A supplier of horizontal injection moulding machines needs an air-driven swing-arm picker that takes the sprue out of two-plate moulds, so that nobody reaches in and no sprue falls among the parts. It goes on new machines and on machines already in use, 400 a year, and the moulder's own setter adjusts it.

It stands on top of the fixed platen, on six M10 threads in two rows 150 mm apart, at 17, 67 and 97 mm behind the platen's mould-side face. With the mould open it reaches down, moves forward to the sprue, grips it, pulls it free, lifts it and lets it go beside the machine, on whichever side the chute stands. On the way it turns the sprue by a quarter turn. For a mould change it is turned aside by hand and must return to the same place.

It works day and night. The shop gives air at 0.49 MPa and 220 V single phase through a lead with an IEC 60320 C13 plug. If power fails, the sprue must stay held. If power or air fails, a raised arm must stay up. The mould may close only when the picker is clear, and a stop on either machine must stop both.

| Target | Value |
|---|---|
| Payload at 0.49 MPa | 2 kg |
| Vertical travel | 650 mm |
| Gripper's tip, lowered | at least 450 mm below platen top |
| Gripper's tip, raised | at least 120 mm above platen top |
| Forward movement to the sprue | at least 100 mm |
| Gripping line ahead of the platen's face | 260 to 360 mm, adjustable |
| Sprue thickness | up to 12 mm |
| Swing, either side | 60 to 80°, adjustable |
| Turning aside | at least 80° |
| Time in the mould | at most 2 s |
| Height above platen top | at most 1,500 mm |
| Mass | at most 40 kg |

---

### How far the fingertips travel

From 120 mm above the platen to 450 mm below it is 570 mm, which the required 650 mm of travel covers. The swing axis lies 540 mm above the platen, and the raised tips hang 402 mm below that axis. They are therefore 138 mm above the platen when raised and 512 mm below it when lowered. The forward movement, the kick, is a 120 mm stroke.

Three cases load the machine: the arm stopping at full speed, the arm lying out sideways at 90°, and the air failing with the arm up. I estimate the moving arm, gripper and sprue at 6.8 kg.

### One long arm or a folding one

A two-stage arm would save about 325 mm of height, but needs a second guide and a drive between the stages. A single stage reaches about 1,340 mm at the top of its cable chain, within the limit, so it wins.

Two 16 mm round rods could guide it. With the arm out sideways, 2 kg at 965 mm bends them by F·L³/3EI = 4.3 mm. A 40 x 30 mm extruded 6063 beam with a size 15 profile rail bends about 1.2 mm. The rail runs through two blocks 41 mm apart, where the payload alone puts 19.6 N x 985/41 = 470 N on each.

A 25 mm cylinder beside the beam gives 0.49 x 412 mm² x 0.9 = 182 N upward, against 67 N of weight.

### Guide rods that are also the frame

Two 20 mm chromed C45 rods, 160 mm apart, run from a cast root to the front plate. The carriage slides on them in four ball bushings. The kick cylinder's bracket and the rear stop clamp anywhere along them, so the same rods guide the kick and the reach setting. A separate kick slide would need a second guide for the setting. Two extruded side beams stiffen the frame.

The bracket slides 228 mm forward and the stop 68 mm back. With the full kick, the gripping line lies 230 to 406 mm ahead of the platen's face. The 20 mm kick cylinder gives 129 N forward and 154 N back, less friction.

The frame turns on two 6007 bearings 114 mm apart. About 12 kg of carriage, arm and sprue at 518 mm is 61 N·m, or 535 N on each bearing. With the frame's weight and the swing cylinder's push it stays under 2 kN, a small part of the rating.

### Either side, from one home position

A vane actuator on the shaft would be compact, but it leaks past its vane and could not hold an arm stopped halfway. I use a 40 x 125 mm cylinder, pivoted low on the pedestal, that pushes a pin clamped in a slotted crank.

Moving the pin changes the angle. In a straight slot the outer setting would lie 303/cos 19.5° − 303 = 18 mm further from the cylinder's pivot, and home would shift. The slot is therefore an arc of 303 mm radius about that pivot. Its outer end gives 50°, a point near the middle gives 90°, and the other half serves the other side.

At 90° the lever is 86 mm. The weaker, pulling side gives 0.49 x 1,103 mm² x 0.9 x 0.086 = 42 N·m. I estimate the need at 18 N·m with the arm raised, mostly to start and stop it, and 44 N·m just to hold it fully out, so the arm must be raised before it swings. Over the chute the stronger, pushing side holds it out, with 0.49 x 1,257 mm² x 0.9 x 0.086 = 48 N·m. That is too close for a hanging load, but only 80° is asked for. With the pin set for 80° the lever out there is 92 mm, which gives 48 x 92/86 = 51 N·m against 44 x sin 80° = 43 N·m. Near home the lever grows from 29 to 49 mm, and the pull from 14 to 14 x 49/29 = 24 N·m. The crank therefore carries an engraved 80° mark on either side of the slot's middle, and the pin must not be clamped between the two.

### Stopping, and staying up

At 1.3 m/s the arm carries 5.7 J. The cylinder and the weight add 9.2 J over a 30 mm damper, so the mean force is about 500 N. The striker and its clamp are sized for 610 N. Each end of the arm and kick strokes has its own damper.

A spring pushes a 10 mm pin under the raised arm's end plate. Air frees it through a valve of its own, so the pin also comes out when power fails. The spring's 70 N balances 0.30 MPa on the pin's piston; allowing for friction I expect it fully out at 0.25 MPa. The arm's weight needs 67/412 = 0.16 MPa, or about 0.2 MPa with the upper damper's spring pressing down on it, so the pin should be there first. The margin is small and has to be tested.

### Gripping and turning

Parallel jaws need slides that sprue dust can jam, so two fingers pivot on pins. A 25 mm piston drives a cone between their rollers. After seal friction and the return spring it has 0.49 x 491 x 0.9 - 40 = 177 N, which the cone's slope turns into 177/(2 x 0.38) = 233 N at each roller and 172 N at each pad. At a friction of 0.3 the pads hold 103 N. The sprue weighs 20 N, and stopping 2 kg from 1.3 m/s within 30 mm takes another 56 N, which makes 76 N. That is the mean. At the damper's 610 N, less 240 N from the cylinder, the sprue needs 370 x 2/6.8 = 109 N, more than the pads hold. A 20 mm piston would allow a slimmer gripper but hold only 57 N, so with heavy sprues the flutes would have to bite or the arm be slowed. I won't rely on either. The whole fluted pad opens past 12 mm.

Two 20 mm pistons push a round rack against a 17-tooth pinion and turn the gripper 90° with 139 N x 8.5 mm = 1.2 N·m. They share the swing's valve, so the sprue turns as the arm swings.

### Turning aside for the mould

Pedestal and foot meet in two greased faces around a 25 mm stud with M16 ends. A long handle draws them together: 250 N at 192 mm is 48 N·m, or more than 10 kN of clamping. An index plunger finds the working position, and a dowel in a groove ends the 90° turn.

### Castings, bars and sheet at 400 a year

Foot, pedestal, root and crank are hollow or branched, and 400 a year carries patterns but not die-casting tools. They are sand cast, the foot in iron and the others in A356, with at least 1.5° of draft and up to 5 mm of stock, draft included, on machined faces. Side beams and arm beam are extruded. Carriage, kick bracket, wrist and gripper blocks are milled from 6061. Pins, rack and bushes are turned, and the boxes and sheet brackets are laser-cut and bent.

Cylinders, dampers, bearings, rail, valves, chain and switches are bought.

### Air on one side, mains on the other

Mains stays in the control box on one side of the pedestal; the valves sit in another box on the far side, which holds only air and 24 V. A conduit loops from the valve box to the carriage, and the arm's lines go on through the chain and down inside the beam.

The coils' 24 V runs through every stop contact. When it opens, the swing, kick and arm valves close their ports, and the grip valve stays as set. The mould's release passes two relays in series, one of them pulled in directly by the arm-up or swing-out switch.

### Building and setting

The order is foot, pedestal, shaft with bearings, swing cylinder and crank, then root with rods. The rear stop and the finished carriage slide on from the front, followed by kick bracket, front plate and side beams. Wrist and gripper come next, then the boxes. The arm cylinder's rod has play in the end plate, and its nuts are tightened last, so that the rail alone guides the arm.

Reach is set by two hand levers and the rear stop's screw. Depth is set by a clamp on the rail, against an engraved scale.

### Verdict on the targets

The model below still lacks the parts that trap and vent the air, and a gripper piston or lower damper that lets the pads hold 2 kg at the stop; the picker can't be released without them.

- Payload 2 kg: met by the sums for lifting, 182 N against 67 N, and for swinging. Missed at the lower damper, where the pads hold 103 N against a peak of 109 N: the gripper needs a larger piston, or the arm a damper with a longer stroke. With the pin set for 80°, holding the arm fully out takes 43 of the 51 N·m, and the pull near home is 24 N·m against 18 N·m; grip and swing are to be tested with 2 kg.
- Vertical travel: met, 650 mm.
- Gripper's tip: met, 512 mm below and 138 mm above. Beyond 524 mm of travel the lower damper must be screwed down, a slower setting that I accept.
- Forward movement: met, 120 mm.
- Gripping line: met, 230 to 406 mm. Closer sprues need a shortened kick.
- Sprue of 12 mm: met, the fluted pads open at least 13 mm.
- Pulling the sprue free: not shown. The pads slip at 103 N, before the kick's 154 N is used up; the buyer has to name the force that a stuck sprue needs.
- Swing: met, 50 to 80°. The conduit has the least slack on the far side, to be tested.
- Quarter turn of the sprue: met, 90°.
- Turning aside: met, 90°. Return to the same place: to be tested.
- Time in the mould: 0.5 + 0.24 + 0.1 + 0.24 + 0.5 = 1.6 s at full speed, before starting, stopping and valve delays; to be tested.
- Height: met, about 1,340 mm.
- Mass: met, 32 kg planned. A piece-by-piece estimate is nearer 35 kg, still inside the limit.
- Platen threads, air and mains lead: met. The foot has 11 mm holes 17, 67 and 97 mm behind the platen's face, in rows 150 mm apart; the sums use 0.49 MPa; the C14 inlet takes the C13 plug, and 220 V is 4% below the supply's rated 230 V.
- Power failure: to be tested. The grip valve stays as set, and the pin holds the raised arm.
- Air failure: the raised arm is pinned, to be tested. The rest is missed: the gripper opens and drops the sprue, and the pin holds only at the top; elsewhere the arm sinks as the pressure falls, unless its valve is closed and traps the air. The manifold therefore needs a non-return valve at its inlet, which keeps air on the gripper, and ahead of that a pressure switch that opens the coils' stop circuit as soon as the supply falls and so closes the arm's valve. How long the fingers then hold has to be tested. Shutting off the supply will no longer empty the manifold, so it also needs a hand valve that vents it before anyone works on the gripper. Still to be worked out are the places of these three parts, with the hand valve in reach while the valve box is shut, and the pressure at which the switch opens: above the 0.2 MPa at which the arm sinks, but below the dips of a normal stroke.
- Mould release and shared stop: to be tested on the machine.
- Yearly volume: the processes suit 400; not costed.
- Work day and night: not shown. The life of rail blocks, dampers, seals and chain has to be worked out from the moulder's cycle time.

design.py (build123d, millimetres) builds the pieces and their assembly, and ends with product, the parts list, where each made piece names the folder of its shop programs. Its other words: bodies: what moves as one, the first standing still; joins: how the copies of a body hold; joints: a tree, each at 0 in the pose drawn; stops: copies that meet at the end of a range; loops: pins that close a linkage; couples: gears, screws, belts and cables; followers: pushed along until they touch; springs: their two ends; cables: drawn only; order: each copy with the way it comes from, and how far; show: about six seconds of the product at work; stands: false if it is held, hung or bolted down; mounted: what a wall, door or bench holds; edge: stands at a table's edge; yearly: how many are made in a year; spec: the ratings, loads, sizes and flows of such a product; drives: what moves each axis; tools: tool points with their payload. Part 1 of 5:

FILE: design.py
from functools import cache
from itertools import pairwise
from math import acos, atan2, cos, degrees, hypot, pi, radians, sin, tan

from build123d import *


# ---------------------------------------------------------------- sizes
DRAFT, STOCK, LEAD_IN = 1.5, 2.5, 0.5  # sand castings: draft and machining stock; chamfer at every seat
SHEET, BEND_R, TIGHT = 1.5, 1.5, 0.02  # TIGHT: the grip of a dowel, key or bearing
PITCHES = {3: 0.5, 4: 0.7, 5: 0.8, 6: 1, 8: 1.25, 10: 1.5, 12: 1.75, 16: 2}
CLEAR = {3: 3.4, 4: 4.5, 5: 5.5, 6: 6.6, 8: 9, 10: 11}
G18_D, G18_PITCH = 9.7, 0.9  # G1/8 air ports to ISO 228
SEAT_FLOAT = 1  # of two seats that locate a piece, the second is a slot so much longer than wide

# Foot and swivel
SEAM_Z, AXIS_Z = 120, 540
COLUMN_L, COLUMN_W, COLUMN_R, COLUMN_WALL = 124, 108, 11, 6.5
FOOT_FRONT, FOOT_L, FOOT_W, FOOT_T, FOOT_CORNER = -110, 175, 180, 14, 36
PLATEN_ROWS, PLATEN_HOLES = 150, (15, 65, 95)  # M10 bolts into the machine's platen, from its edge
DECK_T, FLOOR_T = 12, 14  # the two faces of the swivel
LUG_X, LUG_R, LUG_W, LUG_T, RIB_T = -79, 13, 48, 17, 12
STUD_D, STUD_SHANK, STUD_RELIEF, STUD_END, STUD_PIN_Z = 25, 10.5, 14.5, 39, -5.5  # each way from the seam
THRUST_D, THRUST_T, NUT_D, NUT_H, NUT_SEAT = 50, 3, 44, 20, 21
HANDLE_D, HANDLE_TIP, HANDLE_THREAD, HANDLE_TURN, HANDLE_WINDOW = 12, 192, 12, 27.5, (80, 18)
HANDLE_Z = SEAM_Z - DECK_T - NUT_H / 2
STOP_RADIUS, STOP_PIN_D, STOP_PIN_SUNK, STOP_GROOVE, SWIVEL = 38, 10, 11, (11, 6), 90
GROOVE_SHORT = 0.7  # degrees at each end, which take up the groove's play: at the stop the locating pin is over its hole
STUD_KEYWAY = (5.2, 16, 9)  # wide, out to, deep
LOCATOR_D, LOCATOR_THREAD, LOCATOR_STROKE, LOCATOR_EYE, RING_R, RING_WIRE, RING_LEAN = 8, 14, 10, 18, 15, 2.4, 42

# Pedestal and swing drive
HEAD_Z, HEAD_BOSS_D, HEAD_FACE = AXIS_Z - SEAM_Z, 94, 68
BEARING_BORE, BEARING_D, BEARING_W, BEARING_X, END_PLAY = 35, 62, 14, 50, 0.1  # 6007
CAP_D, CAP_T, CAP_PCD, CAP_RECESS = 92, 6, 78, 54
SHAFT_D, SEAT_D, SEAT_X, SHAFT_END, HUB_END = 42, 30, 78, 133, 134
KEY_W, KEY_H, KEY_L, KEY_SUNK, KEY_X = 8, 7, 36, 4, 105  # DIN 6885 A
END_WASHER_D, END_WASHER_T = 36, 7
WINDOW_W, WINDOW_L, WINDOW_Z = 64, 240, 215  # behind the control box
PIVOT_Z, PIVOT_BOSS_D, CYLINDER_X = 145, 34, 95
SWING, SWING_MOST, SWING_STROKE, SWING_BORE = 35, 90, 125, 40
SLOT_R, SLOT_W, SLOT_END, PIN_SET, PIN_SET_LEAST = 303, 12.4, 19.5, 18, 4.2  # the slot is struck about the cylinder's pivot
MARK_AT, MARK_SIZE = 7.2, (4, 1, 0.5)  # so many degrees along the slot the pin gives a swing of 80; the mark's length, width and depth
CRANK_FRONT, CRANK_BACK, CRANK_WEB, CRANK_HUB_D, CRANK_BAR, CRANK_PAD, CRANK_WAIST = 113, 127, 12, 64, 42, 28, 52
CRANK_EAR_W, CRANK_EAR_Z, CRANK_EAR_X, CRANK_SLIT = 46, -36, 83, 6  # the hub's clamp
ROD_END_D, ROD_END_W, ROD_END_L = 34, 16, 50
PIN_D, PIN_COLLAR_D, PIN_FLATS, PIN_STUD, PIN_RELIEF, PIN_FLOAT, PIN_TAP = 12, 26, 22, 34, (9.4, 3.5), 0.2, 17  # the swing cylinder's two pins
PIN_COLLAR = CRANK_FRONT - CYLINDER_X - ROD_END_W / 2
PIN_END, PIVOT_FACE = PIN_COLLAR + ROD_END_W + PIN_FLOAT, CYLINDER_X - ROD_END_W / 2 - PIN_COLLAR

# Frame
ROOT_BACK, ROOT_FRONT, ROOT_NOSE, ROOT_H, ROOT_HUB_D, ROOT_NOSE_D = -84, -130, -140, 48, 96, 54
ROOT_EAR_W, ROOT_EAR_Z, ROOT_SCREW_Z, SLIT = 48, -54, -41, 3
OVERHANG = 570
FRAME_FRONT = -COLUMN_L / 2 - OVERHANG
FRONT_T, FRONT_LIP, NOTCH_W, NOTCH_FLOOR, NOTCH_Z, BELLY_Z = 16, 4, 84, 44, -18, -34
FRAME_W, BEAM_H, BEAM_FLANGE, BEAM_FLAT, BEAM_FACET, BEAM_WALL = 280, 56, 27, 24, 7, 3
BEAM_SEAT, BEAM_PLAY = 30, 0.05  # the root's ends fill the beams, whose flanges bear on them
BEAM_FROM, BEAM_TO = FRAME_FRONT + FRONT_LIP, -82
BEAM_SCREWS_FRONT, BEAM_SCREWS_ROOT = (FRAME_FRONT + 10,), (-122, -92)
ROD_D, ROD_Y, ROD_SUNK_FRONT, ROD_SUNK_ROOT = 20, 80, 5, 20
ROD_FROM, ROD_TO = FRAME_FRONT + FRONT_T - ROD_SUNK_FRONT, ROOT_FRONT + ROD_SUNK_ROOT
BRACKET_X, CLAMP_T, CLAMP_H, CLAMP_SCREW_Y, CLAMP_END = -388, 14, 32, 98, 106
KICK_STROKE, KICK_BORE, KICK_NOSE, KICK_L = 120, 20, 22, 192
REACH = BRACKET_X - FRAME_FRONT - FRONT_T
REAR_STOP_X, FRONT_DAMPER_Y, REAR_DAMPER_Y, REAR_DAMPER_Z = -212, -32, -68, -35
KICK_DAMPER = (14, 98, 15)  # thread, body length, stroke
ARM_DAMPER = (20, 140, 30)
DAMPER_CAP, ARM_CAP, DAMPER_PITCH = 10, 14, 1.5
STOP_BACK = ROOT_FRONT - REAR_STOP_X - CLAMP_T  # the rear stop slides back this far, onto the root

# Carriage and arm, measured from where the gripper's axis crosses the swing axis
ARM_X, ARM_STROKE, ARM_BORE = -290, 650, 25
CARRIAGE_FRONT, CARRIAGE_BACK, CARRIAGE_H, GUIDE_T = -36, 56, 44, 16
BUSHING_D, BUSHING_L, BUSHING_PILOT = 32, 42, 3  # LM20UU; the front two stand out and locate the guide plate
TONGUE_NEAR, TONGUE_FAR, TONGUE_Z = -40, 60, -100
DISC_D, DISC_T, DISC_Z, DISC_PCD = 46, 3, -46, 38
BEAM_FRONT, BEAM_BACK, BEAM_W, ARM_BOTTOM, ARM_TOP = -12, 28, 30, -128, 660
RAIL_W, RAIL_H, RAIL_HEAD, RAIL_WAIST, RAIL_PITCH, RAIL_FIRST, RAIL_HOLES = 15, 12.5, 5, 12, 60, -99, 13  # size 15 low profile rail, with four ball tracks on its head
BLOCK_W, BLOCK_L, BLOCK_HOLES, BLOCK_ZS = 34, 40, 26, (-46, -87)
LAND_W, LAND_H = 5, 2  # beside the blocks
SCALE_FROM, SCALE_STEP, SCALE_TICKS = 105, 10, 51
LIFT_AT, LIFT_Z, LIFT_HEAD, LIFT_L = (-15.5, 42), -122, (30, 38), 686  # the barrel is long enough for the whole stroke
DOWN_DAMPER_AT, DOWN_DAMPER_TOP, DAMPER_SET, UP_DAMPER_AT = (6, -42), 142, 126, (18, 42)  # the down damper screws into the carriage for the deepest strokes
STOP_Z, STOP_H, STOP_W, STOP_DEPTH, STRIKER_T, STRIKER_R, STRIKER_Z = 534, 32, 36, 19.5, 5, 8, 52
STOP_FRONT, STOP_HINGE, JAW_PLAY, HEAD_ROOM = BEAM_FRONT - RAIL_H - 10.5, 3, 0.04, 0.3  # the depth stop's slit and jaws
DEPTH_SET = ARM_TOP - STOP_H - STOP_Z
PLATE_T, PLATE_FRONT, PLATE_BACK, PLATE_NEAR, PLATE_FAR = 12, -26, 35, -68, 56
LUG_FRONT, LOCK_FACE, LOCK_PLATE_T, LOCK_AT, LOCK_SIDE, LOCK_L, LOCK_STROKE = 22, -72, 8, (2, -146), 34, 42, 10
RAMP_DEEP, RAMP_L = 9, 8
LOCK_SPRING = (70, 80)  # N, with the pin out and in
UP_SWITCH_AT = (29, -134)
MAST_X, MAST_W, MAST_DEEP, MAST_FROM, MAST_TO = 17, 46, 26, 122, 312
RELIEF_Z, RELIEF_SIZE = 156, (8, 14, 36)  # the tubes' strain relief inside the mast
POST_T, POST_R, POST_W, POST_Y, POST_FOOT = 6, 10, 38, -88, 35
LINK_PITCH, LINK_H, LINK_W, LINK_STUD, LINK_MOST = 28, 22, 36, 6, 34
LINK_BEND, LINKS_UP, LINKS_FIXED = 22.5, 19, 7
CHAIN_Z = ARM_TOP - 464
STRIP_W, STRIP_L, STRIP_T = 12, 34, 5
CONDUIT_D, CONDUIT_AT, CONDUIT_Z, CONDUIT_T, TUBES_OUT, TUBES_SLOT = 26, (-45, 88), 90, 3, -85, (46, 9)

# Wrist and gripper, each measured from its top face
WRIST_FRONT, WRIST_BACK, WRIST_W, WRIST_H, WRIST_WINDOW = -20, 34, 66, 44, (38, 28, 12)
MODULE, TEETH, PRESSURE_ANGLE, WRIST_TURN = 1, 17, 20, 90
WRIST_BORE, WRIST_SHAFT, BUSH_L, WRIST_LIP, RACK_WAIST, RACK_L = 20, 12, 9, 3, 14, 48
TOP_BUSH_D, WRIST_RELIEF, DOWEL_D, DOWEL_SUNK, SEAL_GROOVE = 22, 20.5, 5, 5, 16.5
PISTON_L, SPIGOT_D, SPIGOT_L, PINION_PLAY, RECESS_D, RECESS = 8, 8, 4, 0.15, 14, 0.5  # the recess lets the air onto a piston at its stop
RACK_X, RACK_Z = MODULE * TEETH / 2 + RACK_WAIST / 2 - MODULE, -(WRIST_H - WRIST_LIP) / 2
RACK_TRAVEL, RACK_ROOT = radians(WRIST_TURN) * MODULE * TEETH / 2, RACK_WAIST - 4.5 * MODULE
COVER_SIDE, COVER_T, COVER_SCREWS = 31, 8, 23
GRIP_X, GRIP_Y, MOUNT_H, GRIP_BODY_H, NOSE_H, MOUNT_SCREW_Z = 30, 36, 20, 63, 22, -9
GRIP_BORE, GRIP_CEILING, GRIP_PISTON_H, GRIP_ROD, GRIP_COLLAR, GRIP_STROKE, NOSE_SPIGOT, GRIP_GROOVE = 25, -35, 10, 8, 11, 18, 3, 21.5
CONE_D, CONE_TIP, CONE_LAND, CONE_L, CONE_Z = 20.8, 6.3, 1, 19, -106
CONE_FLATS, CONE_HEX_L, CROWN_PINS, CROWN_PIN_D, CROWN_PIN_L = 5, 4, 9, 3, 3  # a socket turns the cone while a pin spanner holds the piston
SPRING_POCKET, SPRING_FLOOR = 16, -MOUNT_H - GRIP_BODY_H - 3.5  # the piston spring's seat in the nose
MAGNET_D, MAGNET_H, SWITCH_Z, SWITCH_HOLES = 23, 3, -59, (8, 14)
NOSE_W, CHEEK_T, CHEEK_W, FINGER_W, FINGER_X, FINGER_Z, FINGER_L, FINGER_OPEN = 30, 3, 34, 29.6, 9, -160, 57, 11.5
CHEEK_Y, PAD_WINDOW, PAD_WINDOW_Z = NOSE_W / 2 + CHEEK_T, (10, 22), -41
FLUTE_R, FLUTE_DEEP, FLUTE_PITCH, FLUTES = 3.5, 0.55, 4, 6  # across the fingers' pads
FINGER_PIN, ROLLER_D, ROLLER_W, ROLLER_PIN, ROLLER_AT, OPENER_Z, OPENER_SEAT = 5, 9, 8, 3, (5.5, 33), -15, 9

# Control box and valve box, each measured from the pedestal's side face
BOX_Z, BOX_W, BOX_L, BOX_DEEP, BOX_CHAMFER, BOX_TAB = 340, 108, 294, 58, 8, 12
ROCKER_AT, ROCKER_HOLE, VENT_AT, VENT_SCREWS, BUTTON_AT, BUTTON_D = (-22, 117), (22, 30), (-18, 70), 42, (26, 70), 16
LAMPS_AT, LAMP_D = ((26, 117), (26, 102), (26, 50)), 6
BOARD_W, BOARD_L, BOARD_T, BOARD_AT, BOARD_HOLES, STANDOFF_L = 92, 150, 1.6, (0, 65), (82, 140), 8
SUPPLY_AT, SUPPLY_SIZE, BOX_WIRES_AT, GROMMET_HOLE, WIRES_HOLE = (0, -92), (82, 99, 30), (0, -25.5), 22, 28
INLET_X, INLET_HOLE, INLET_CORNER, INLET_DEEP = 12, (27.5, 19.5), 5, 20  # IEC 60320 C14, in the box's lower end, where the swing cylinder stays clear of the plug
INLET_Z, INLET_PINS = BOX_DEEP - BEND_R - 3 * SHEET - INLET_HOLE[1] / 2, ((-7, -2), (7, -2), (0, 2))  # between the supply and the cover's bend; L, N, PE
FUSE_X, FUSE_HOLE, FUSE_FLAT, FUSE_DEEP, FUSE_PINS = -14, 12.7, 0.8, 36, ((3.5, 0), (-3.5, 0))  # a holder for a 5 x 20 fuse, beside the inlet
BOX_LIP = (-66, -46, 24)  # for the cover's side screw: from, to, high
TRAY_Z, TRAY_W, TRAY_L, TRAY_DEEP, TRAY_TOP, TRAY_BOTTOM, TRAY_LIP = 455, 124, 270, 101, 80, 68, 28
HOOD_PLAY = 0.25  # each side of the tray, for the powder coat
MANIFOLD_Y, MANIFOLD_SIZE, VALVE_SIZE, VALVE_PITCH, TRAY_WIRES_AT = -5, (104, 58, 25), (18, 56, 27), 19, (0, -88)
LOCK_VALVE_D, LOCK_VALVE_L, LOCK_COIL_Z = 20, 40, 24  # it stands on the manifold's pilot port
COILS = {"SWING_IN": (0, -1), "SWING_OUT": (0, 1), "KICK_BACK": (1, -1), "KICK_FORWARD": (1, 1), "ARM_UP": (2, -1), "ARM_DOWN": (2, 1), "RELEASE": (3, -1), "GRIP": (3, 1),
         "VACUUM": (4, 1), "UNLOCK": None}  # each coil's station on the manifold and its end; the lock's valve has no station
COIL_PLUG_PITCH = 8.5
SENSORS = ("IS_IN", "IS_OUT", "IS_UP", "IS_GRIPPED")
PLUGS = {"power": (-31, -60), "pendant": (30, -60.5), "machine": (24, -23), "stop": (30, 60), "panel": (0, 60),  # on the board
         **{name: (-19 + 11.2 * k, -60.5) for k, name in enumerate(SENSORS)}, **{name: (-36 + COIL_PLUG_PITCH * k, -50) for k, name in enumerate(COILS)}}
FILTER_AT = (25, 208)
RATING_W, RATING_H, RATING_T, RATING_Z = 80, 80, 0.8, 72

# ---------------------------------------------------------------- frames and places
PX, NX, PY, NY, PZ, NZ = (1, 0, 0), (-1, 0, 0), (0, 1, 0), (0, -1, 0), (0, 0, 1), (0, 0, -1)
BELOW, ABOVE = (Align.CENTER, Align.CENTER, Align.MAX), (Align.CENTER, Align.CENTER, Align.MIN)
SIDES = (-1, 1)


def on(x, y, z, way=PZ, across=None):
    """A place on a face: its z axis points out of the face."""
    return Location(Plane((x, y, z), x_dir=across, z_dir=way))


def polar(radius, angle):
    return radius * cos(radians(angle)), radius * sin(radians(angle))


def turned(point, angle):
    return polar(hypot(*point), degrees(atan2(point[1], point[0])) + angle)


def in_slot(angle, radius=SLOT_R):
    """A point (y, z) of the crank, so many degrees along the slot toward the discharge side."""
    return -radius * sin(radians(angle)), PIVOT_Z - AXIS_Z + radius * cos(radians(angle))


WORLD = Location()
PEDESTAL = Pos(0, 0, SEAM_Z)
FRAME = Pos(0, 0, AXIS_Z) * Rot(-SWING, 0, 0)
ARM = FRAME * Pos(ARM_X, 0, 0)
WRIST = ARM * Pos(0, 0, ARM_BOTTOM - PLATE_T)
GRIP = WRIST * Pos(0, 0, -WRIST_H - 1)
BOX = on(0, -COLUMN_W / 2, BOX_Z, NY, PX)
TRAY = on(0, COLUMN_W / 2, TRAY_Z, PY, NX)
CRANK_PIN = (FRAME * Pos(CYLINDER_X, *in_slot(PIN_SET))).position
PIVOT = Vector(CYLINDER_X, 0, PIVOT_Z)
CYLINDER = on(*PIVOT, CRANK_PIN - PIVOT, PX)
SWING_OUT = (CRANK_PIN - PIVOT).length - SLOT_R
ROD_END = CYLINDER * Pos(0, 0, SLOT_R + SWING_OUT)
LIFT = ARM * Pos(*LIFT_AT, LIFT_Z)
KICK = FRAME * on(BRACKET_X, 0, 0, PX, PZ)
LOCK = ARM * on(LOCK_AT[0], LOCK_FACE - LOCK_PLATE_T, LOCK_AT[1], NY, PX)
FILTER = on(FILTER_AT[0], COLUMN_W / 2, FILTER_AT[1], PY, NX)
GUIDE_FRONT, DECK = CARRIAGE_FRONT - GUIDE_T, CARRIAGE_H / 2
FRONT_DAMPER = ARM * on(GUIDE_FRONT - DAMPER_CAP, FRONT_DAMPER_Y, 0, PX)
REAR_DAMPER = FRAME * on(REAR_STOP_X - DAMPER_CAP, REAR_DAMPER_Y, REAR_DAMPER_Z, PX)
UP_DAMPER = ARM * on(*UP_DAMPER_AT, ARM_BOTTOM + ARM_CAP, NZ)
DOWN_DAMPER = ARM * Pos(*DOWN_DAMPER_AT, DOWN_DAMPER_TOP)

# The chain runs up from the mast, turns through half a circle and comes down on the beam's top.
CHAIN_LEANS = [0] * LINKS_UP + [LINK_BEND * k for k in range(1, round(180 / LINK_BEND))] + [180, 180]
CHAIN_Y = (BEAM_W - LINK_H) / 2 - sum(LINK_PITCH * sin(radians(a)) for a in CHAIN_LEANS)
LINKS = [Pos(MAST_X, CHAIN_Y + sum(LINK_PITCH * sin(radians(a)) for a in CHAIN_LEANS[:k]), CHAIN_Z + sum(LINK_PITCH * cos(radians(a)) for a in CHAIN_LEANS[:k])) * Rot(-lean, 0, 0)
         for k, lean in enumerate(CHAIN_LEANS)]
MAST_Y = CHAIN_Y - LINK_H / 2

RATING_SCREWS = [on(i * (RATING_W / 2 - 6), -COLUMN_W / 2, RATING_Z + k * (RATING_H / 2 - 6), NY) for i in SIDES for k in SIDES]
CAP_FACES = [on(side * HEAD_FACE, 0, AXIS_Z, (side, 0, 0), PZ) for side in SIDES]
CAP_SCREWS = [Pos(*polar(CAP_PCD / 2, 45 + 90 * k), CAP_T) for k in range(4)]
SHAFT_ENDS = [on(side * HUB_END, 0, 0, (side, 0, 0)) for side in SIDES]
ROOT_SCREW = on((ROOT_BACK + ROOT_FRONT) / 2, -ROOT_EAR_W / 2 + 5, ROOT_SCREW_Z, NY)
CRANK_SCREW = on(CYLINDER_X + 2, 9 - CRANK_EAR_W / 2, CRANK_EAR_Z + 12, NY)
CYLINDER_PINS = [FRAME * on(CRANK_FRONT, *in_slot(PIN_SET), NX, PZ), on(PIVOT_FACE, 0, PIVOT_Z, PX, PZ)]
ROD_SCREWS_ROOT = [on(ROOT_BACK - 9, side * ROD_Y, 0, PX) for side in SIDES]
ROD_SCREWS_FRONT = [on(FRAME_FRONT + 4.5, side * ROD_Y, 0, NX) for side in SIDES]
FACET_RISE = (BEAM_H - BEAM_FLAT) / 2


def on_facets(xs, sides=SIDES):
    """Screw places in the middle of the side beams' slanted faces."""
    return [on(x, side * (FRAME_W - BEAM_FACET) / 2, k * (BEAM_H + BEAM_FLAT) / 4, (0, side * FACET_RISE, k * BEAM_FACET)) for side in sides for x in xs for k in SIDES]


CLAMP_LEVERS = [on(BRACKET_X + CLAMP_T / 2, side * CLAMP_SCREW_Y, -CLAMP_H / 2, NZ, PX) for side in SIDES]
REAR_STOP_SCREW = on(REAR_STOP_X + CLAMP_T / 2, -CLAMP_SCREW_Y, CLAMP_H / 2)
BUSHING_SEATS = [on(CARRIAGE_FRONT, side * ROD_Y, 0, PX, PY) for side in SIDES]
GUIDE_SCREWS = [on(GUIDE_FRONT + 6.5, side * 63, k * 14, NX) for side in SIDES for k in SIDES]
BLOCK_SCREWS = [on(GUIDE_FRONT + 5, side * BLOCK_HOLES / 2, z, NX) for z in BLOCK_ZS for side in SIDES]
DISC_SCREWS = [on(GUIDE_FRONT - DISC_T, polar(DISC_PCD / 2, a)[0], DISC_Z + polar(DISC_PCD / 2, a)[1], NX) for a in (90, 225, 315)]
LIFT_SCREWS = [on(GUIDE_FRONT + 6, LIFT_AT[1] + side * 9, TONGUE_Z + 8, NX) for side in SIDES]
RAIL_SCREWS = [on(BEAM_FRONT - RAIL_H + 5.3, 0, RAIL_FIRST + k * RAIL_PITCH, NX) for k in range(RAIL_HOLES)]
BEAM_PORTS = [(x, side * (BEAM_W / 2 - 5.5)) for x in (BEAM_FRONT + 6, BEAM_BACK - 6) for side in SIDES]
PLATE_SCREWS = [on(x, y, ARM_BOTTOM - PLATE_T + 5.5, NZ) for x, y in BEAM_PORTS]
LUG_SCREWS = [on(x, -36, -DECK - 14, NZ) for x in (LUG_FRONT + 8, CARRIAGE_BACK - 8)]
LOCK_PLATE_SCREWS = [on(x, LOCK_FACE - LOCK_PLATE_T, -67, NY) for x in (LUG_FRONT + 7, CARRIAGE_BACK - 7)]
LOCK_SCREWS = [Pos(side * 12, side * 12, LOCK_L - 5) for side in SIDES]
POST_SCREWS = [on(MAST_X + side * 12, POST_Y + POST_FOOT - 7, DECK + POST_T) for side in SIDES]
MAST_GROMMET = on(MAST_X, MAST_Y + 33, MAST_FROM + POST_T)
RISER_FOOT, RISER_KNEE = Vector(-66, -54, 48), MAST_GROMMET.position - (0, 0, 56)
BUNDLE_TIES = [MAST_GROMMET * Pos(0, 0, -18), on(*(RISER_KNEE + (RISER_FOOT - RISER_KNEE) * 0.3), RISER_KNEE - RISER_FOOT)]
MAST_SCREWS = [on(MAST_X + side * 11, MAST_Y - SHEET, MAST_FROM + 30, NY) for side in SIDES]
RELIEF = on(MAST_X - MAST_W / 2 + SHEET, MAST_Y + 15, RELIEF_Z, PX, PY)
RELIEF_SCREWS = [on(0, side * 12, -SHEET, NZ) for side in SIDES]
LINK_SCREWS = [on(side * 6, -LINK_H / 2 - SHEET, LINK_PITCH / 2 + side * 4, NY) for side in SIDES]
HANGER_SCREWS = [on((BEAM_FRONT + BEAM_BACK) / 2, BEAM_W / 2 + SHEET, ARM_TOP - z, PY) for z in (10, 28)]
STRIP_Y = BEAM_W / 2 - 3
CONDUIT_SCREWS = [on(x, ROD_Y - 19, DECK + CONDUIT_T) for x in (CONDUIT_AT[0] + 53, CONDUIT_AT[0] + 69)]
DAMPER_PINCH = on(DOWN_DAMPER_AT[0] + ARM_DAMPER[0] / 2 + 12, DOWN_DAMPER_AT[1], 9, PX)
STOP_SCREWS = [on(STOP_FRONT + 6.5, -STOP_W / 2 - STRIKER_T, STOP_Z + z, NY) for z in (7, STOP_H - 7)]
WRIST_SCREWS = [on(x, side * y, -WRIST_H, NZ) for x, y in ((WRIST_FRONT + 7, 26), (WRIST_BACK - 4.5, 17)) for side in SIDES]
WRIST_DOWELS = [Pos(WRIST_FRONT + 7, side * 18) for side in SIDES]
DOWEL_SEATS = [on(p.position.X, p.position.Y, ARM_BOTTOM - PLATE_T, NZ, PY) for p in WRIST_DOWELS]
WRIST_COVERS = [on(RACK_X, side * WRIST_W / 2, RACK_Z, (0, side, 0), PX) for side in SIDES]
COVER_BOLTS = [Pos(i * COVER_SCREWS / 2, k * COVER_SCREWS / 2, COVER_T) for i in SIDES for k in SIDES]
MOUNT_SCREWS = [on(i * 8.5, k * 10.5, -8) for i in SIDES for k in SIDES]
MOUNT_CROSS_SCREW = on(-GRIP_X / 2 + 6, 0, MOUNT_SCREW_Z, NX)
NOSE_TOP = -MOUNT_H - GRIP_BODY_H
NOSE_SCREWS = [on(i * 11.5, k * 11.5, NOSE_TOP - NOSE_H, NZ) for i in SIDES for k in SIDES]
CHEEK_SCREWS = [on(0, side * CHEEK_Y, NOSE_TOP - z, (0, side, 0)) for side in SIDES for z in (6, NOSE_H - 6)]
CROWN_HOLES = [on(side * CROWN_PINS / 2, 0, GRIP_CEILING - RECESS) for side in SIDES]
GRIP_PORT = on(GRIP_X / 2, 0, GRIP_CEILING + 6, PX, NZ)
GRIP_SWITCH = on(0, GRIP_Y / 2, SWITCH_Z, PY, PX)
SWITCH_SCREWS = [Pos(SWITCH_HOLES[0], side * SWITCH_HOLES[1] / 2, 2) for side in SIDES]
FINGERS = [Rot(0, 0, a) * Pos(FINGER_X, 0, FINGER_Z) for a in (0, 180)]
ROLLER_X, ROLLER_Z = turned(ROLLER_AT, FINGER_OPEN)
CHASSIS_SCREWS = [on(x, side * (BOX_L + BOX_TAB) / 2, SHEET) for x in (-26, 38) for side in SIDES]
LID_SCREWS = [*(on(-BOX_W / 2 + 10, side * (BOX_L / 2 + SHEET), 13, (0, side, 0)) for side in SIDES), on(BOX_W / 2, BOX_LIP[0] + 10, 14, PX)]
BOARD_POSTS = [Pos(BOARD_AT[0] + i * BOARD_HOLES[0] / 2, BOARD_AT[1] + k * BOARD_HOLES[1] / 2) for i in SIDES for k in SIDES]
SUPPLY_SCREWS = [on(SUPPLY_AT[0], SUPPLY_AT[1] + side * 25, 0, NZ) for side in SIDES]
BUZZER_SCREWS = [on(VENT_AT[0] + i * VENT_SCREWS / 2, VENT_AT[1] + k * VENT_SCREWS / 2, BOX_DEEP) for i in SIDES for k in SIDES]
BOX_EARTH, COVER_EARTH = on(-42, BOX_WIRES_AT[1], 0, PZ, PX), on(BOX_W / 2, 30, 42, NX, NY)
EARTHS = [BOX * BOX_EARTH, BOX * COVER_EARTH]
MAINS_INLET, FUSE_HOLDER = (on(x, -BOX_L / 2, INLET_Z, NY, PX) for x in (INLET_X, FUSE_X))
TRAY_SCREWS = [on(side * 40, y, SHEET) for side in SIDES for y in (72, -112)]
HOOD_SCREWS = [on(side * TRAY_W / 2, k * 69, 18, (side, 0, 0)) for side in SIDES for k in SIDES]
MANIFOLD_SCREWS = [on(side * 1.5 * VALVE_PITCH, MANIFOLD_Y + k * 11, SHEET + MANIFOLD_SIZE[2] - 4) for side in SIDES for k in SIDES]
VALVES = [Pos((k - 2) * VALVE_PITCH, MANIFOLD_Y, SHEET + MANIFOLD_SIZE[2]) for k in range(5)]  # swing and wrist, kick, arm, grip, tool
VALVE_SCREWS = [Pos(side * 5.5, side * 21, VALVE_SIZE[2]) for side in SIDES]
VALVE_PORTS = [Pos(0, side * 8, VALVE_SIZE[2]) for side in SIDES]
MANIFOLD_PORTS = [on(x, MANIFOLD_Y - MANIFOLD_SIZE[1] / 2, SHEET + 12, NY) for x in (-20, 20, 38)]  # supply and two exhausts
PILOT_PORT, LOCK_OUTLET = on(0, MANIFOLD_Y + MANIFOLD_SIZE[1] / 2, SHEET + 12, PY, PX), Pos(0, 0, LOCK_VALVE_L)
ELBOW_R, ELBOW_TURN = 32, 30  # turned outward, so that the frame passes the conduit on either side
TRAY_GLAND = on(10, TRAY_L / 2, 45, PY, PX) * Rot(0, 0, -ELBOW_TURN)
*SILENCERS, AIR_GROMMET, PENDANT_SOCKET, MACHINE_SOCKET, SWING_GROMMET = (on(x, -TRAY_L / 2, z, NY) for x, z in ((18, 20), (43, 20), (-22, 22), (42, 50), (14, 50), (-41, 48)))
FILTER_SCREWS = [Pos(side * 22, 32, 3) for side in SIDES]
FILTER_PORTS = [on(side * 20, 0, 26, (side, 0, 0), PY) for side in SIDES]
SWING_PORTS = [on(0, 24, z, PY, way) for z, way in ((32, PZ), (202, NZ))]
KICK_PORTS = [on(17, 0, z, PX, way) for z, way in ((-11, NY), (-KICK_L + 12, PZ))]
VACUUM_END = on(-22, 67, -162, (-1, 0, -0.1))
LIFT_PORTS = [on(0, LIFT_HEAD[0] / 2 + 4, 11, PY, PZ), on(0, 19, LIFT_L - 9, PY, NZ)]
LIFT_TIES, TIED_AT, KICK_TIES, REEDS = (305, 435, 565), 115, (-60, -135), (58, 174)


# ---------------------------------------------------------------- features that many pieces share
def sunk(places, d, depth):
    """Flat-bottomed holes, from each place down its z axis."""
    with Locations(*places):
        Cylinder(d / 2, depth, align=BELOW, mode=Mode.SUBTRACT)


def lowered(places, by):
    return [place * Pos(0, 0, -by) for place in places]


def tapped(places, d, depth, pitch=None):
    """Threads at their major diameter, with the tap drill's run-out under them."""
    pitch = pitch or PITCHES[d]
    sunk(places, d, depth)
    sunk(places, d - pitch, depth + 2.5 * pitch)


def seat(places, d, depth):
    """Bores that fit, with a lead-in."""
    sunk(places, d, depth)
    with Locations(*places):
        Cone(d / 2 - LEAD_IN, d / 2 + LEAD_IN, 2 * LEAD_IN, align=BELOW, mode=Mode.SUBTRACT)


def slot_ends(place):
    return [place * Pos(side * SEAT_FLOAT / 2, 0) for side in SIDES]


def slotted_seat(place, d, depth):
    """A seat that fits only across its x axis, with a lead-in."""
    with BuildSketch(Plane(place), mode=Mode.PRIVATE) as slot:
        SlotCenterToCenter(SEAT_FLOAT, d)
    with BuildSketch(Plane(place * Rot(180, 0, 0)), mode=Mode.PRIVATE) as mouth:
        SlotCenterToCenter(SEAT_FLOAT, d + 2 * LEAD_IN)
    extrude(slot.sketch, -depth, mode=Mode.SUBTRACT)
    extrude(mouth.sketch, LEAD_IN, taper=45, mode=Mode.SUBTRACT)


def counterbored(places, d, depth, head_room):
    """Clearance holes under socket heads that bear at the places."""
    sunk(places, CLEAR[d], depth)
    sunk(lowered(places, -head_room), {3: 6, 4: 8, 5: 10, 6: 11, 8: 15}[d], head_room)


def block(x, y, z, mode=Mode.ADD):
    """A box between two values on each axis."""
    with Locations((min(x), min(y), min(z))):
        Box(abs(x[1] - x[0]), abs(y[1] - y[0]), abs(z[1] - z[0]), align=Align.MIN, mode=mode)


def round_bar(d, z0, z1, place=WORLD, mode=Mode.ADD):
    with Locations(place * Pos(0, 0, min(z0, z1))):
        Cylinder(d / 2, abs(z1 - z0), align=ABOVE, mode=mode)


def hexagon(across_flats, z0, z1, mode=Mode.ADD):
    with BuildSketch(Plane.XY.offset(z0), mode=Mode.PRIVATE) as section:
        RegularPolygon(across_flats / 2, 6, major_radius=False)
    extrude(section.sketch, z1 - z0, mode=mode)


def outline(plane, corners):
    """A sketch through corners (u, v) or (u, v, radius)."""
    area = sum(a[0] * b[1] - b[0] * a[1] for a, b in zip(corners, [*corners[1:], corners[0]]))
    with BuildSketch(plane, mode=Mode.PRIVATE) as sketch:
        Polygon(*(corner[:2] for corner in corners[::1 if area > 0 else -1]), align=None)
        for u, v, *radius in corners:
            if radius:
                fillet(sketch.vertices().sort_by_distance((u, v, 0))[0], radius[0])
    return sketch.sketch


def both_sides(half):
    """Corners of an outline that is symmetric about its second axis."""
    return [*half, *((-u, *rest) for u, *rest in half[::-1] if u)]


def folded(plane, line, thickness=SHEET, radius=BEND_R):
    """The section of a bent sheet: line is one face, and the metal lies to its left."""
    ways = [(Vector(b) - Vector(a)).normalized() for a, b in zip(line, line[1:])]
    near, far = [], []
    for point, before, after in zip(line, [ways[0], *ways], [*ways, ways[-1]]):
        shift = Vector(PZ).cross(before + after) * (thickness / (1 + before.dot(after)))
        turn = before.cross(after).Z
        radii = [(radius + thickness * (turn > 0),), (radius + thickness * (turn < 0),)] if abs(turn) > 1e-6 else [(), ()]
        near.append((*point, *radii[0]))
        far.append((point[0] + shift.X, point[1] + shift.Y, *radii[1]))
    return outline(plane, near + far[::-1])


def spun(profile, mode=Mode.ADD):
    """A body of revolution about z through corners (diameter, z)."""
    revolve(outline(Plane.XZ, [(d / 2, *rest) for d, *rest in profile]), Axis.Z, mode=mode)


def at_x(x):
    return Plane.YZ.offset(x)


def at_y(y):
    """A plane for sketches in x and z; it extrudes toward -y."""
    return Plane.XZ.offset(-y)


def at_z(z):
    return Plane.XY.offset(z)


def leaning(width):
    """How far a drafted face leans over that distance from the parting."""
    return width * tan(radians(DRAFT))


# ---------------------------------------------------------------- foot and swivel
def column_section(z, wall=0):
    """Foot and pedestal part on y = 0, so their front and back faces are drafted from there."""
    a, b, r = COLUMN_L / 2 - wall, COLUMN_W / 2 - wall, max(COLUMN_R - wall, 4)
    return outline(at_z(z), both_sides([(a - leaning(b) / 2, -b, r), (a + leaning(b) / 2, 0), (a - leaning(b) / 2, b, r)]))


def slab(z0, z1, half=FOOT_W / 2 + 5, drafted=(1, 1)):
    """What lies between two heights at the parting, with draft on the lower and the upper face."""
    return outline(Plane.YZ, both_sides([(0, z0), (half, z0 + leaning(half) * drafted[0]), (half, z1 - leaning(half) * drafted[1]), (0, z1)]))


@cache
def lug(z0, z1):
    """The lug for the locating pin."""
    with BuildPart() as part:
        extrude(outline(at_z(z0), [(-COLUMN_L / 2 + 4, -LUG_W / 2 - 1), (-COLUMN_L / 2 + 4, LUG_W / 2 + 1), (LUG_X - LUG_R, LUG_R, LUG_R - 3), (LUG_X - LUG_R - leaning(LUG_R), 0),
                                   (LUG_X - LUG_R, -LUG_R, LUG_R - 3)]), z1 - z0)
        extrude(slab(z0, z1, LUG_W), FOOT_L, both=True, mode=Mode.INTERSECT)
    return part.part


@cache
def foot_core():
    """The room inside the foot, open below."""
    with BuildPart() as part:
        extrude(column_section(-STOCK - 1, COLUMN_WALL), SEAM_Z - DECK_T + 1)
        fillet(part.edges().group_by(Axis.Z)[-1], 3)
    return part.part


@cache
def foot_casting():
    """The foot's outside as cast, with stock below and on top."""
    back, half, top = FOOT_FRONT + FOOT_L, FOOT_W / 2, SEAM_Z + STOCK + leaning(COLUMN_W / 2)
    bottom, pin_lug = -STOCK - leaning(half), lug(SEAM_Z - LUG_T, top)
    with BuildPart() as part:
        extrude(outline(at_z(bottom), [(FOOT_FRONT - leaning(half) / 2, 0), (FOOT_FRONT + leaning(half) / 2, -half, 8), (back - FOOT_CORNER, -half, 8),
                                       (back + 2, -half + FOOT_CORNER + 2, 8), (back + 2 + leaning(half), 0),
                                       (back + 2, half - FOOT_CORNER - 2, 8), (back - FOOT_CORNER, half, 8), (FOOT_FRONT + leaning(half) / 2, half, 8)]), 2 * FOOT_T)
        extrude(slab(bottom, FOOT_T + leaning(half)), FOOT_L, both=True, mode=Mode.INTERSECT)
        extrude(column_section(FOOT_T / 2), top - FOOT_T / 2)
        fillet([e for e in part.edges().filter_by_position(Axis.Z, FOOT_T, FOOT_T + 3) if abs(e.center().Y) < COLUMN_W / 2 + 1 and abs(e.center().X) < COLUMN_L / 2 + 1], 3.5)
        add(pin_lug)
        rib = outline(Plane.XZ, [(-COLUMN_L / 2 + 4, FOOT_T - 2), (-COLUMN_L / 2 + 4, SEAM_Z - LUG_T + 4), (LUG_X - 10, SEAM_Z - LUG_T + 4), (LUG_X - 10, SEAM_Z - LUG_T - 2),
                                 (LUG_X + 3, SEAM_Z - LUG_T - 8, 10),
                                 (LUG_X + 3, FOOT_T + 9, 26), (FOOT_FRONT + 6, FOOT_T + 3), (FOOT_FRONT + 6, FOOT_T - 2)])
        extrude(rib, RIB_T / 2, both=True, taper=DRAFT)
        cove = [(-COLUMN_L / 2 + 4, RIB_T), (-COLUMN_L / 2 - 0.2, RIB_T), (-COLUMN_L / 2 - 0.8, RIB_T / 2 + 0.2, 3.5), (-COLUMN_L / 2 - 7, RIB_T / 2 - 0.2)]
        extrude(outline(at_z(FOOT_T), cove + [(x, -y, *r) for x, y, *r in cove[::-1]]), SEAM_Z - LUG_T - FOOT_T + 3)
        extrude(slab(bottom - 1, top - 0.1), FOOT_L, both=True, mode=Mode.INTERSECT)
    return part.part


@cache
def make_foot():
    casting, core = foot_casting(), foot_core()
    bolts = [on(FOOT_FRONT + x, side * PLATEN_ROWS / 2, FOOT_T - 1) for x in PLATEN_HOLES for side in SIDES]
    with BuildPart() as part:
        add(casting)
        add(core, mode=Mode.SUBTRACT)
        block((-FOOT_L, FOOT_L), (-FOOT_W, FOOT_W), (0, SEAM_Z), Mode.INTERSECT)
        sunk(bolts, CLEAR[10], FOOT_T)
        sunk(lowered(bolts, -4), 20, 4)
        seat([on(0, 0, SEAM_Z)], STUD_D, 2 * DECK_T)
        width, reach, deep = STUD_KEYWAY
        with BuildSketch(at_z(SEAM_Z)):  # a blind keyway for the stud's pin, so that the stud can't drop while its nuts are started
            with Locations((reach / 2, 0)):
                SlotCenterToCenter(reach, width)
        extrude(amount=-deep, mode=Mode.SUBTRACT)
        sunk([on(0, 0, SEAM_Z - DECK_T)], NUT_D + 2, 5)
        seat([on(LUG_X, 0, SEAM_Z)], LOCATOR_D, LOCATOR_STROKE + 2)
        seat([on(-STOP_RADIUS, 0, SEAM_Z)], STOP_PIN_D - TIGHT, STOP_PIN_SUNK)
        sunk([on(-STOP_RADIUS, 0, SEAM_Z)], STOP_PIN_D / 2, 2 * DECK_T)
        with BuildSketch(at_x(COLUMN_L / 2 + 2)):
            with Locations((0, HANDLE_Z - 2)):
                SlotOverall(*HANDLE_WINDOW)
        extrude(amount=-COLUMN_WALL - 4, mode=Mode.SUBTRACT)
        sunk(RATING_SCREWS, 3, COLUMN_WALL + 1)
    return part.part


@cache
def make_rating_plate():
    with BuildPart() as part:
        with BuildSketch():
            RectangleRounded(RATING_W, RATING_H, 2)
            with Locations(*((p.position.X, p.position.Z - RATING_Z) for p in RATING_SCREWS)):
                Circle(CLEAR[3] / 2, mode=Mode.SUBTRACT)
        extrude(amount=RATING_T)
    return part.part


@cache
def make_swivel_stud():
    """The pivot of the swivel, pinned against turning in the foot. Its upper nut sets where the handle comes tight."""
    d = STUD_D - 0.05
    half = [(0, STUD_END), (13, STUD_END), (16, STUD_END - 1.5), (16, STUD_RELIEF), (13, STUD_RELIEF), (13, STUD_SHANK), (d - 2, STUD_SHANK), (d, STUD_SHANK - 1)]
    with BuildPart() as part:
        spun(half + [(d, -z) for d, z in half[::-1]])
        sunk([on(STUD_D / 2, 0, STUD_PIN_Z, PX)], 5 - TIGHT, 9)
        with Locations(on(STUD_D / 2 - 9, 0, STUD_PIN_Z, PX)):
            Cone(0, 2.4, 1.4, align=BELOW, mode=Mode.SUBTRACT)
    return part.part


@cache
def make_clamp_nut():
    """Its face toward the foot is z = 0."""
    socket = [on(NUT_SEAT, 0, -NUT_H / 2, PX)]
    with BuildPart() as part:
        spun([(16, 0), (NUT_D - 2, 0), (NUT_D, -1), (NUT_D, 1 - NUT_H), (NUT_D - 2, -NUT_H), (16, -NUT_H)])
        sunk(lowered(socket, -5), HANDLE_D + 2, 5)
        sunk(socket, HANDLE_D, NUT_SEAT - 4)
    return part.part


@cache
def make_clamp_handle():
    """The bar itself is threaded, so that it has no neck."""
    length = HANDLE_TIP - NUT_SEAT
    with BuildPart() as part:
        spun([(0, -HANDLE_THREAD), (HANDLE_D - 2, -HANDLE_THREAD), (HANDLE_D, 1 - HANDLE_THREAD), (HANDLE_D, length - 24), (HANDLE_D - 4, length - 1), (HANDLE_D - 6, length), (0, length)])
    return part.part


# ---------------------------------------------------------------- pedestal
@cache
def pedestal_body(z0, wall=0):
    """The column with its half-round head, or the room inside it."""
    with BuildPart() as part:
        extrude(column_section(z0, wall), HEAD_Z - z0)
        half = split(column_section(HEAD_Z, wall), Plane.XZ, Keep.BOTTOM, mode=Mode.PRIVATE)
        revolve(half, Axis((0, 0, HEAD_Z), PX), 180)
    return part.part


@cache
def boss(d, z, x0, x1):
    """A round boss along x whose end faces are drafted from the parting."""
    with BuildPart() as part:
        round_bar(d, x0 - leaning(d), x1 + leaning(d), on(0, 0, z, PX, PZ))
        extrude(outline(at_z(z), [(x0, d), (x0 - leaning(d), 0), (x0, -d), (x1, -d), (x1 + leaning(d), 0), (x1, d)]), d, both=True, mode=Mode.INTERSECT)
    return part.part


@cache
def pedestal_core():
    """The room inside, with the window behind the control box and the rough bearing bore."""
    room = pedestal_body(FLOOR_T, COLUMN_WALL)
    with BuildPart() as part:
        add(room)
        fillet(part.edges().group_by(Axis.Z)[0], 3)
        for side in SIDES:
            round_bar(HEAD_BOSS_D + 6, BEARING_X - 5, COLUMN_L, on(0, 0, HEAD_Z, (side, 0, 0), PZ), Mode.SUBTRACT)
        fillet([e for e in part.edges().filter_by_position(Axis.Z, HEAD_Z + 1, AXIS_Z) if abs(e.center().X) > 1], 3)
        round_bar(BEARING_D - 2 * STOCK, -HEAD_FACE - 6, HEAD_FACE + 6, on(0, 0, HEAD_Z, PX, PY))
        round_bar(PIVOT_BOSS_D - 4, COLUMN_L / 2 - COLUMN_WALL - 1, COLUMN_L, on(0, 0, PIVOT_Z - SEAM_Z, PX), Mode.SUBTRACT)
        with BuildSketch(at_y(0)):
            with Locations((0, WINDOW_Z)):
                RectangleRounded(WINDOW_W, WINDOW_L, 16)
        extrude(amount=COLUMN_W / 2 + 1)
    return part.part


@cache
def pedestal_casting():
    """The pedestal's outside as cast, with stock below and on its bosses."""
    bottom = -STOCK - leaning(COLUMN_W / 2)
    bodies = [pedestal_body(bottom - 1), lug(bottom - 0.5, LUG_T + STOCK), boss(HEAD_BOSS_D, HEAD_Z, -HEAD_FACE - 1, HEAD_FACE + 1),
              boss(PIVOT_BOSS_D, PIVOT_Z - SEAM_Z, COLUMN_L / 2 - 4, PIVOT_FACE + 1.5)]
    with BuildPart() as part:
        for body in bodies:
            add(body)
        extrude(slab(bottom, AXIS_Z), FOOT_L, both=True, mode=Mode.INTERSECT)
    return part.part


@cache
def make_pedestal():
    casting, core, here = pedestal_casting(), pedestal_core(), PEDESTAL.inverse()
    with BuildPart() as part:
        add(casting)
        add(core, mode=Mode.SUBTRACT)
        block((-FOOT_L, PIVOT_FACE), (-FOOT_W, FOOT_W), (0, AXIS_Z), Mode.INTERSECT)
        faces = [here * face for face in CAP_FACES]
        sunk(lowered(faces, -10), HEAD_BOSS_D + 2, 10)
        seat(faces, BEARING_D, HEAD_FACE)
        tapped(lowered([face * place for face in faces for place in CAP_SCREWS], CAP_T), 5, 12)
        sunk([on(PIVOT_FACE, 0, PIVOT_Z - SEAM_Z, PX)], PIN_D, PIN_STUD)
        seat([on(0, 0, 0, NZ)], STUD_D, FLOOR_T + 1)
        sunk([on(LUG_X, 0, 0, NZ)], LOCATOR_THREAD, LUG_T + 3)
        block((LUG_X - 20, LUG_X + 10), (-LUG_W, LUG_W), (LUG_T, LUG_T + 4), Mode.SUBTRACT)
        with BuildSketch():  # the swivel's stop groove
            SlotArc(CenterArc((0, 0), STOP_RADIUS, 180 - SWIVEL + GROOVE_SHORT, SWIVEL - 2 * GROOVE_SHORT, mode=Mode.PRIVATE), STOP_GROOVE[0])
        extrude(amount=STOP_GROOVE[1], mode=Mode.SUBTRACT)
        sunk([here * BOX * p for p in CHASSIS_SCREWS] + [here * TRAY * p for p in TRAY_SCREWS], 5, SHEET + COLUMN_WALL + 1)
        sunk([here * TRAY * Pos(p.position.X, p.position.Y) for p in MANIFOLD_SCREWS], 4, COLUMN_WALL + 1)
        sunk([here * FILTER * p for p in FILTER_SCREWS], 5, COLUMN_WALL + 4)
        sunk([here * TRAY * Pos(*TRAY_WIRES_AT)], WIRES_HOLE + 6, COLUMN_WALL + 1)
    return part.part


# ---------------------------------------------------------------- swing shaft and crank
@cache
def make_bearing_cap():
    spigot = HEAD_FACE - BEARING_X - BEARING_W - END_PLAY / 2
    with BuildPart() as part:
        spun([(BEARING_BORE + 1, CAP_T), (CAP_D - 3, CAP_T), (CAP_D, CAP_T - 1.5), (CAP_D, 0), (BEARING_D - 0.1, 0), (BEARING_D - 0.1, LEAD_IN - spigot),
              (BEARING_D - 0.1 - 2 * LEAD_IN, -spigot),
              (CAP_RECESS, -spigot), (CAP_RECESS, 0), (BEARING_BORE + 1, 0)])
        sunk(CAP_SCREWS, CLEAR[5], CAP_T)
    return part.part


@cache
def make_swing_shaft():
    """Both ends are alike."""
    d, journal = SEAT_D - 0.02, BEARING_BORE + TIGHT
    half = [(0, SHAFT_END), (d - 2, SHAFT_END), (d, SHAFT_END - 1), (d, SEAT_X), (journal - 1, SEAT_X), (journal, SEAT_X - 1), (journal, BEARING_X), (SHAFT_D, BEARING_X)]
    with BuildPart() as part:
        spun(half + [(d, -z) for d, z in half[::-1]])
        tapped([on(0, 0, side * SHAFT_END, (0, 0, side)) for side in SIDES], 10, 20)
        with BuildSketch(at_x(SEAT_D / 2 - KEY_SUNK)):
            with Locations((0, -KEY_X), (0, KEY_X)):
                SlotOverall(KEY_L + 0.2, KEY_W - TIGHT, rotation=90)
        extrude(amount=KEY_H, mode=Mode.SUBTRACT)
    return part.part

@cache
def make_shaft_washer():
    with BuildPart() as part:
        spun([(CLEAR[10], 0), (END_WASHER_D, 0), (END_WASHER_D, END_WASHER_T - 1), (END_WASHER_D - 2, END_WASHER_T), (22.4, END_WASHER_T),
              (CLEAR[10], END_WASHER_T - (22.4 - CLEAR[10]) / 2)])
    return part.part


def slot_band(width, reach=SLOT_END):
    """Inside a sketch: a band with round ends along the crank's slot."""
    SlotArc(Edge.make_three_point_arc(in_slot(-reach), in_slot(0), in_slot(reach)), width)


def hub_bore(x0, x1):
    """Seat and keyway for the swing shaft, entered from x0."""
    seat([on(x0, 0, 0, (x0 - x1, 0, 0))], SEAT_D, abs(x1 - x0))
    block((x0, x1), (-KEY_W / 2, KEY_W / 2), (0, SEAT_D / 2 + KEY_H - KEY_SUNK + 0.3), Mode.SUBTRACT)


@cache
def crank_casting():
    """An anchor-shaped web with a window, raised pads along the slot and a long hub with a clamp ear; it parts in the web's middle."""
    middle, foot = (CRANK_FRONT + CRANK_BACK) / 2, in_slot(15, SLOT_R + CRANK_BAR / 2)
    with BuildPart() as part:
        with BuildSketch(at_x(middle)) as web:
            with BuildLine():
                shoulder = polar(CRANK_HUB_D / 2 + 2, 180)
                tip = in_slot(SLOT_END, SLOT_R + CRANK_BAR / 2), in_slot(SLOT_END, SLOT_R - CRANK_BAR / 2)
                ThreePointArc((0, CRANK_HUB_D / 2 + 2), polar(CRANK_HUB_D / 2 + 2, 135), shoulder)
                Line(shoulder, (shoulder[0], -14))
                RadiusArc((shoulder[0], -14), foot, CRANK_WAIST + 18)
                RadiusArc(foot, tip[0], -SLOT_R - CRANK_BAR / 2)
                ThreePointArc(tip[0], in_slot(SLOT_END + degrees(CRANK_BAR / 2 / SLOT_R)), tip[1])
                RadiusArc(tip[1], in_slot(0, SLOT_R - CRANK_BAR / 2), SLOT_R - CRANK_BAR / 2)
                mirror(about=Plane.YZ)
            make_face()
            add(outline(Plane.XY, both_sides([(0, -34, 8), (36, -67, 4)])), mode=Mode.SUBTRACT)
        extrude(web.sketch, CRANK_WEB / 2, both=True, taper=2)
        with BuildSketch(at_x(middle)) as pad:
            slot_band(CRANK_PAD)
        extrude(pad.sketch, (CRANK_BACK - CRANK_FRONT) / 2 + 1.5, both=True, taper=3)
        r, face = CRANK_HUB_D / 2, middle - CRANK_WEB / 2
        revolve(outline(Plane.XY, [(SEAT_X - STOCK, 0), (SEAT_X - STOCK, r - 6), (face, r - 4, 4), (face + 0.5, r + 0.5), (middle, r + 0.6), (middle + CRANK_WEB / 2 - 0.5, r + 0.5),
                                   (middle + CRANK_WEB / 2, r - 4, 4), (HUB_END + STOCK, r - 5), (HUB_END + STOCK, 0)]), Axis.X)
        extrude(outline(at_x(face + 1), both_sides([(CRANK_EAR_W / 2, CRANK_EAR_Z, 4), (CRANK_EAR_W / 2, -6)])), CRANK_EAR_X - face - 1, taper=2)
    return part.part


@cache
def make_crank():
    casting, middle = crank_casting(), (CRANK_FRONT + CRANK_BACK) / 2
    with BuildPart() as part:
        add(casting)
        block((SEAT_X, HUB_END), (-FRAME_W, FRAME_W), (-FRAME_W, FRAME_W), Mode.INTERSECT)
        for face, way in ((CRANK_FRONT, -1), (CRANK_BACK, 1)):
            with BuildSketch(at_x(face)):
                slot_band(CRANK_PAD + 4)
            extrude(amount=5 * way, mode=Mode.SUBTRACT)
        with BuildSketch(at_x(middle)):
            slot_band(SLOT_W)
        extrude(amount=CRANK_WEB, both=True, mode=Mode.SUBTRACT)
        with BuildSketch(at_x(middle + CRANK_WEB / 2)):  # the 80 degree marks, between which the pin must not be clamped
            for angle in (-MARK_AT, MARK_AT):
                with Locations(in_slot(angle, SLOT_R - 17)):
                    SlotOverall(*MARK_SIZE[:2], rotation=90 + angle)
        extrude(amount=-MARK_SIZE[2], mode=Mode.SUBTRACT)
        hub_bore(SEAT_X, HUB_END)
        sunk([CRANK_SCREW], 8, CRANK_EAR_W)
        counterbored([CRANK_SCREW], 8, -CRANK_SCREW.position.Y, 12)
        block((SEAT_X, HUB_END), (-CRANK_SLIT / 2, CRANK_SLIT / 2), (CRANK_EAR_Z - 6, 0), Mode.SUBTRACT)
    return part.part


@cache
def make_cylinder_pin():
    """One for each eye of the swing cylinder. Its collar bears on z = 0, and an open spanner holds its flats from the side."""
    d, (neck, relief) = PIN_D - 0.04, PIN_RELIEF
    with BuildPart() as part:
        spun([(0, -PIN_STUD), (PIN_D - 2, -PIN_STUD), (PIN_D, 1 - PIN_STUD), (PIN_D, -relief), (neck, -relief), (neck, 0), (PIN_COLLAR_D, 0), (PIN_COLLAR_D, PIN_COLLAR - 2),
              (17, PIN_COLLAR - 1), (17, PIN_COLLAR), (d, PIN_COLLAR), (d, PIN_END - LEAD_IN), (d - 2 * LEAD_IN, PIN_END), (0, PIN_END)])
        block((-PIN_COLLAR_D, PIN_COLLAR_D), (-PIN_FLATS / 2, PIN_FLATS / 2), (-PIN_STUD, PIN_END), Mode.INTERSECT)
        tapped([on(0, 0, PIN_END)], 8, PIN_TAP)
    return part.part


# ---------------------------------------------------------------- frame
def beam_face(inset=0, inner=FRAME_W / 2 - BEAM_FLANGE):
    """Corners (y, z) of the side beam's outside, or of a face that lies so far inside it."""
    slant = hypot(FACET_RISE, BEAM_FACET)
    knee = BEAM_FLAT / 2 - inset * (slant - FACET_RISE) / BEAM_FACET
    top = (FRAME_W / 2 - inset - BEAM_FACET * (BEAM_H / 2 - inset - knee) / FACET_RISE, BEAM_H / 2 - inset)
    return [(inner, -top[1]), (top[0], -top[1], 4 - inset / 2), (FRAME_W / 2 - inset, -knee, 8 - inset), (FRAME_W / 2 - inset, knee, 8 - inset), (*top, 4 - inset / 2), (inner, top[1])]


@cache
def root_casting():
    """Hub, clamp ear and two arms; it parts in the middle of their length."""
    middle, half = (ROOT_BACK + ROOT_FRONT) / 2, FRAME_W / 2
    pad = [(half - BEAM_SEAT - 4, ROOT_H / 2, 6), (half - BEAM_SEAT + 2, BEAM_H / 2 - 1, 4), (half - 2, BEAM_H / 2 - 1, 3)]
    with BuildPart() as part:
        with BuildSketch(at_x(middle)) as body:
            add(outline(Plane.XY, both_sides([(ROOT_EAR_W / 2, ROOT_EAR_Z, 5), (ROOT_EAR_W / 2 + 2, -40, 4), (ROOT_HUB_D / 2, -ROOT_H / 2, 6), *((y, -z, r) for y, z, r in pad),
                                              (half + 1, 0, 30), *pad[::-1], (ROOT_HUB_D / 2 - 4, ROOT_H / 2, 8), (ROOT_HUB_D / 2 - 20, ROOT_HUB_D / 2 - 2, 30)])))
        extrude(body.sketch, (ROOT_BACK - ROOT_FRONT) / 2, both=True, taper=DRAFT)
        r = ROOT_NOSE_D / 2
        revolve(outline(Plane.XY, [(ROOT_NOSE - STOCK, 0), (ROOT_NOSE - STOCK, r), (ROOT_FRONT, r + 1, 4), (ROOT_FRONT + 0.5, r + 6), (ROOT_BACK - 0.5, r + 14), (ROOT_BACK, r + 9, 4),
                                   (-SEAT_X + STOCK, r + 8), (-SEAT_X + STOCK, 0)]), Axis.X)
    return part.part
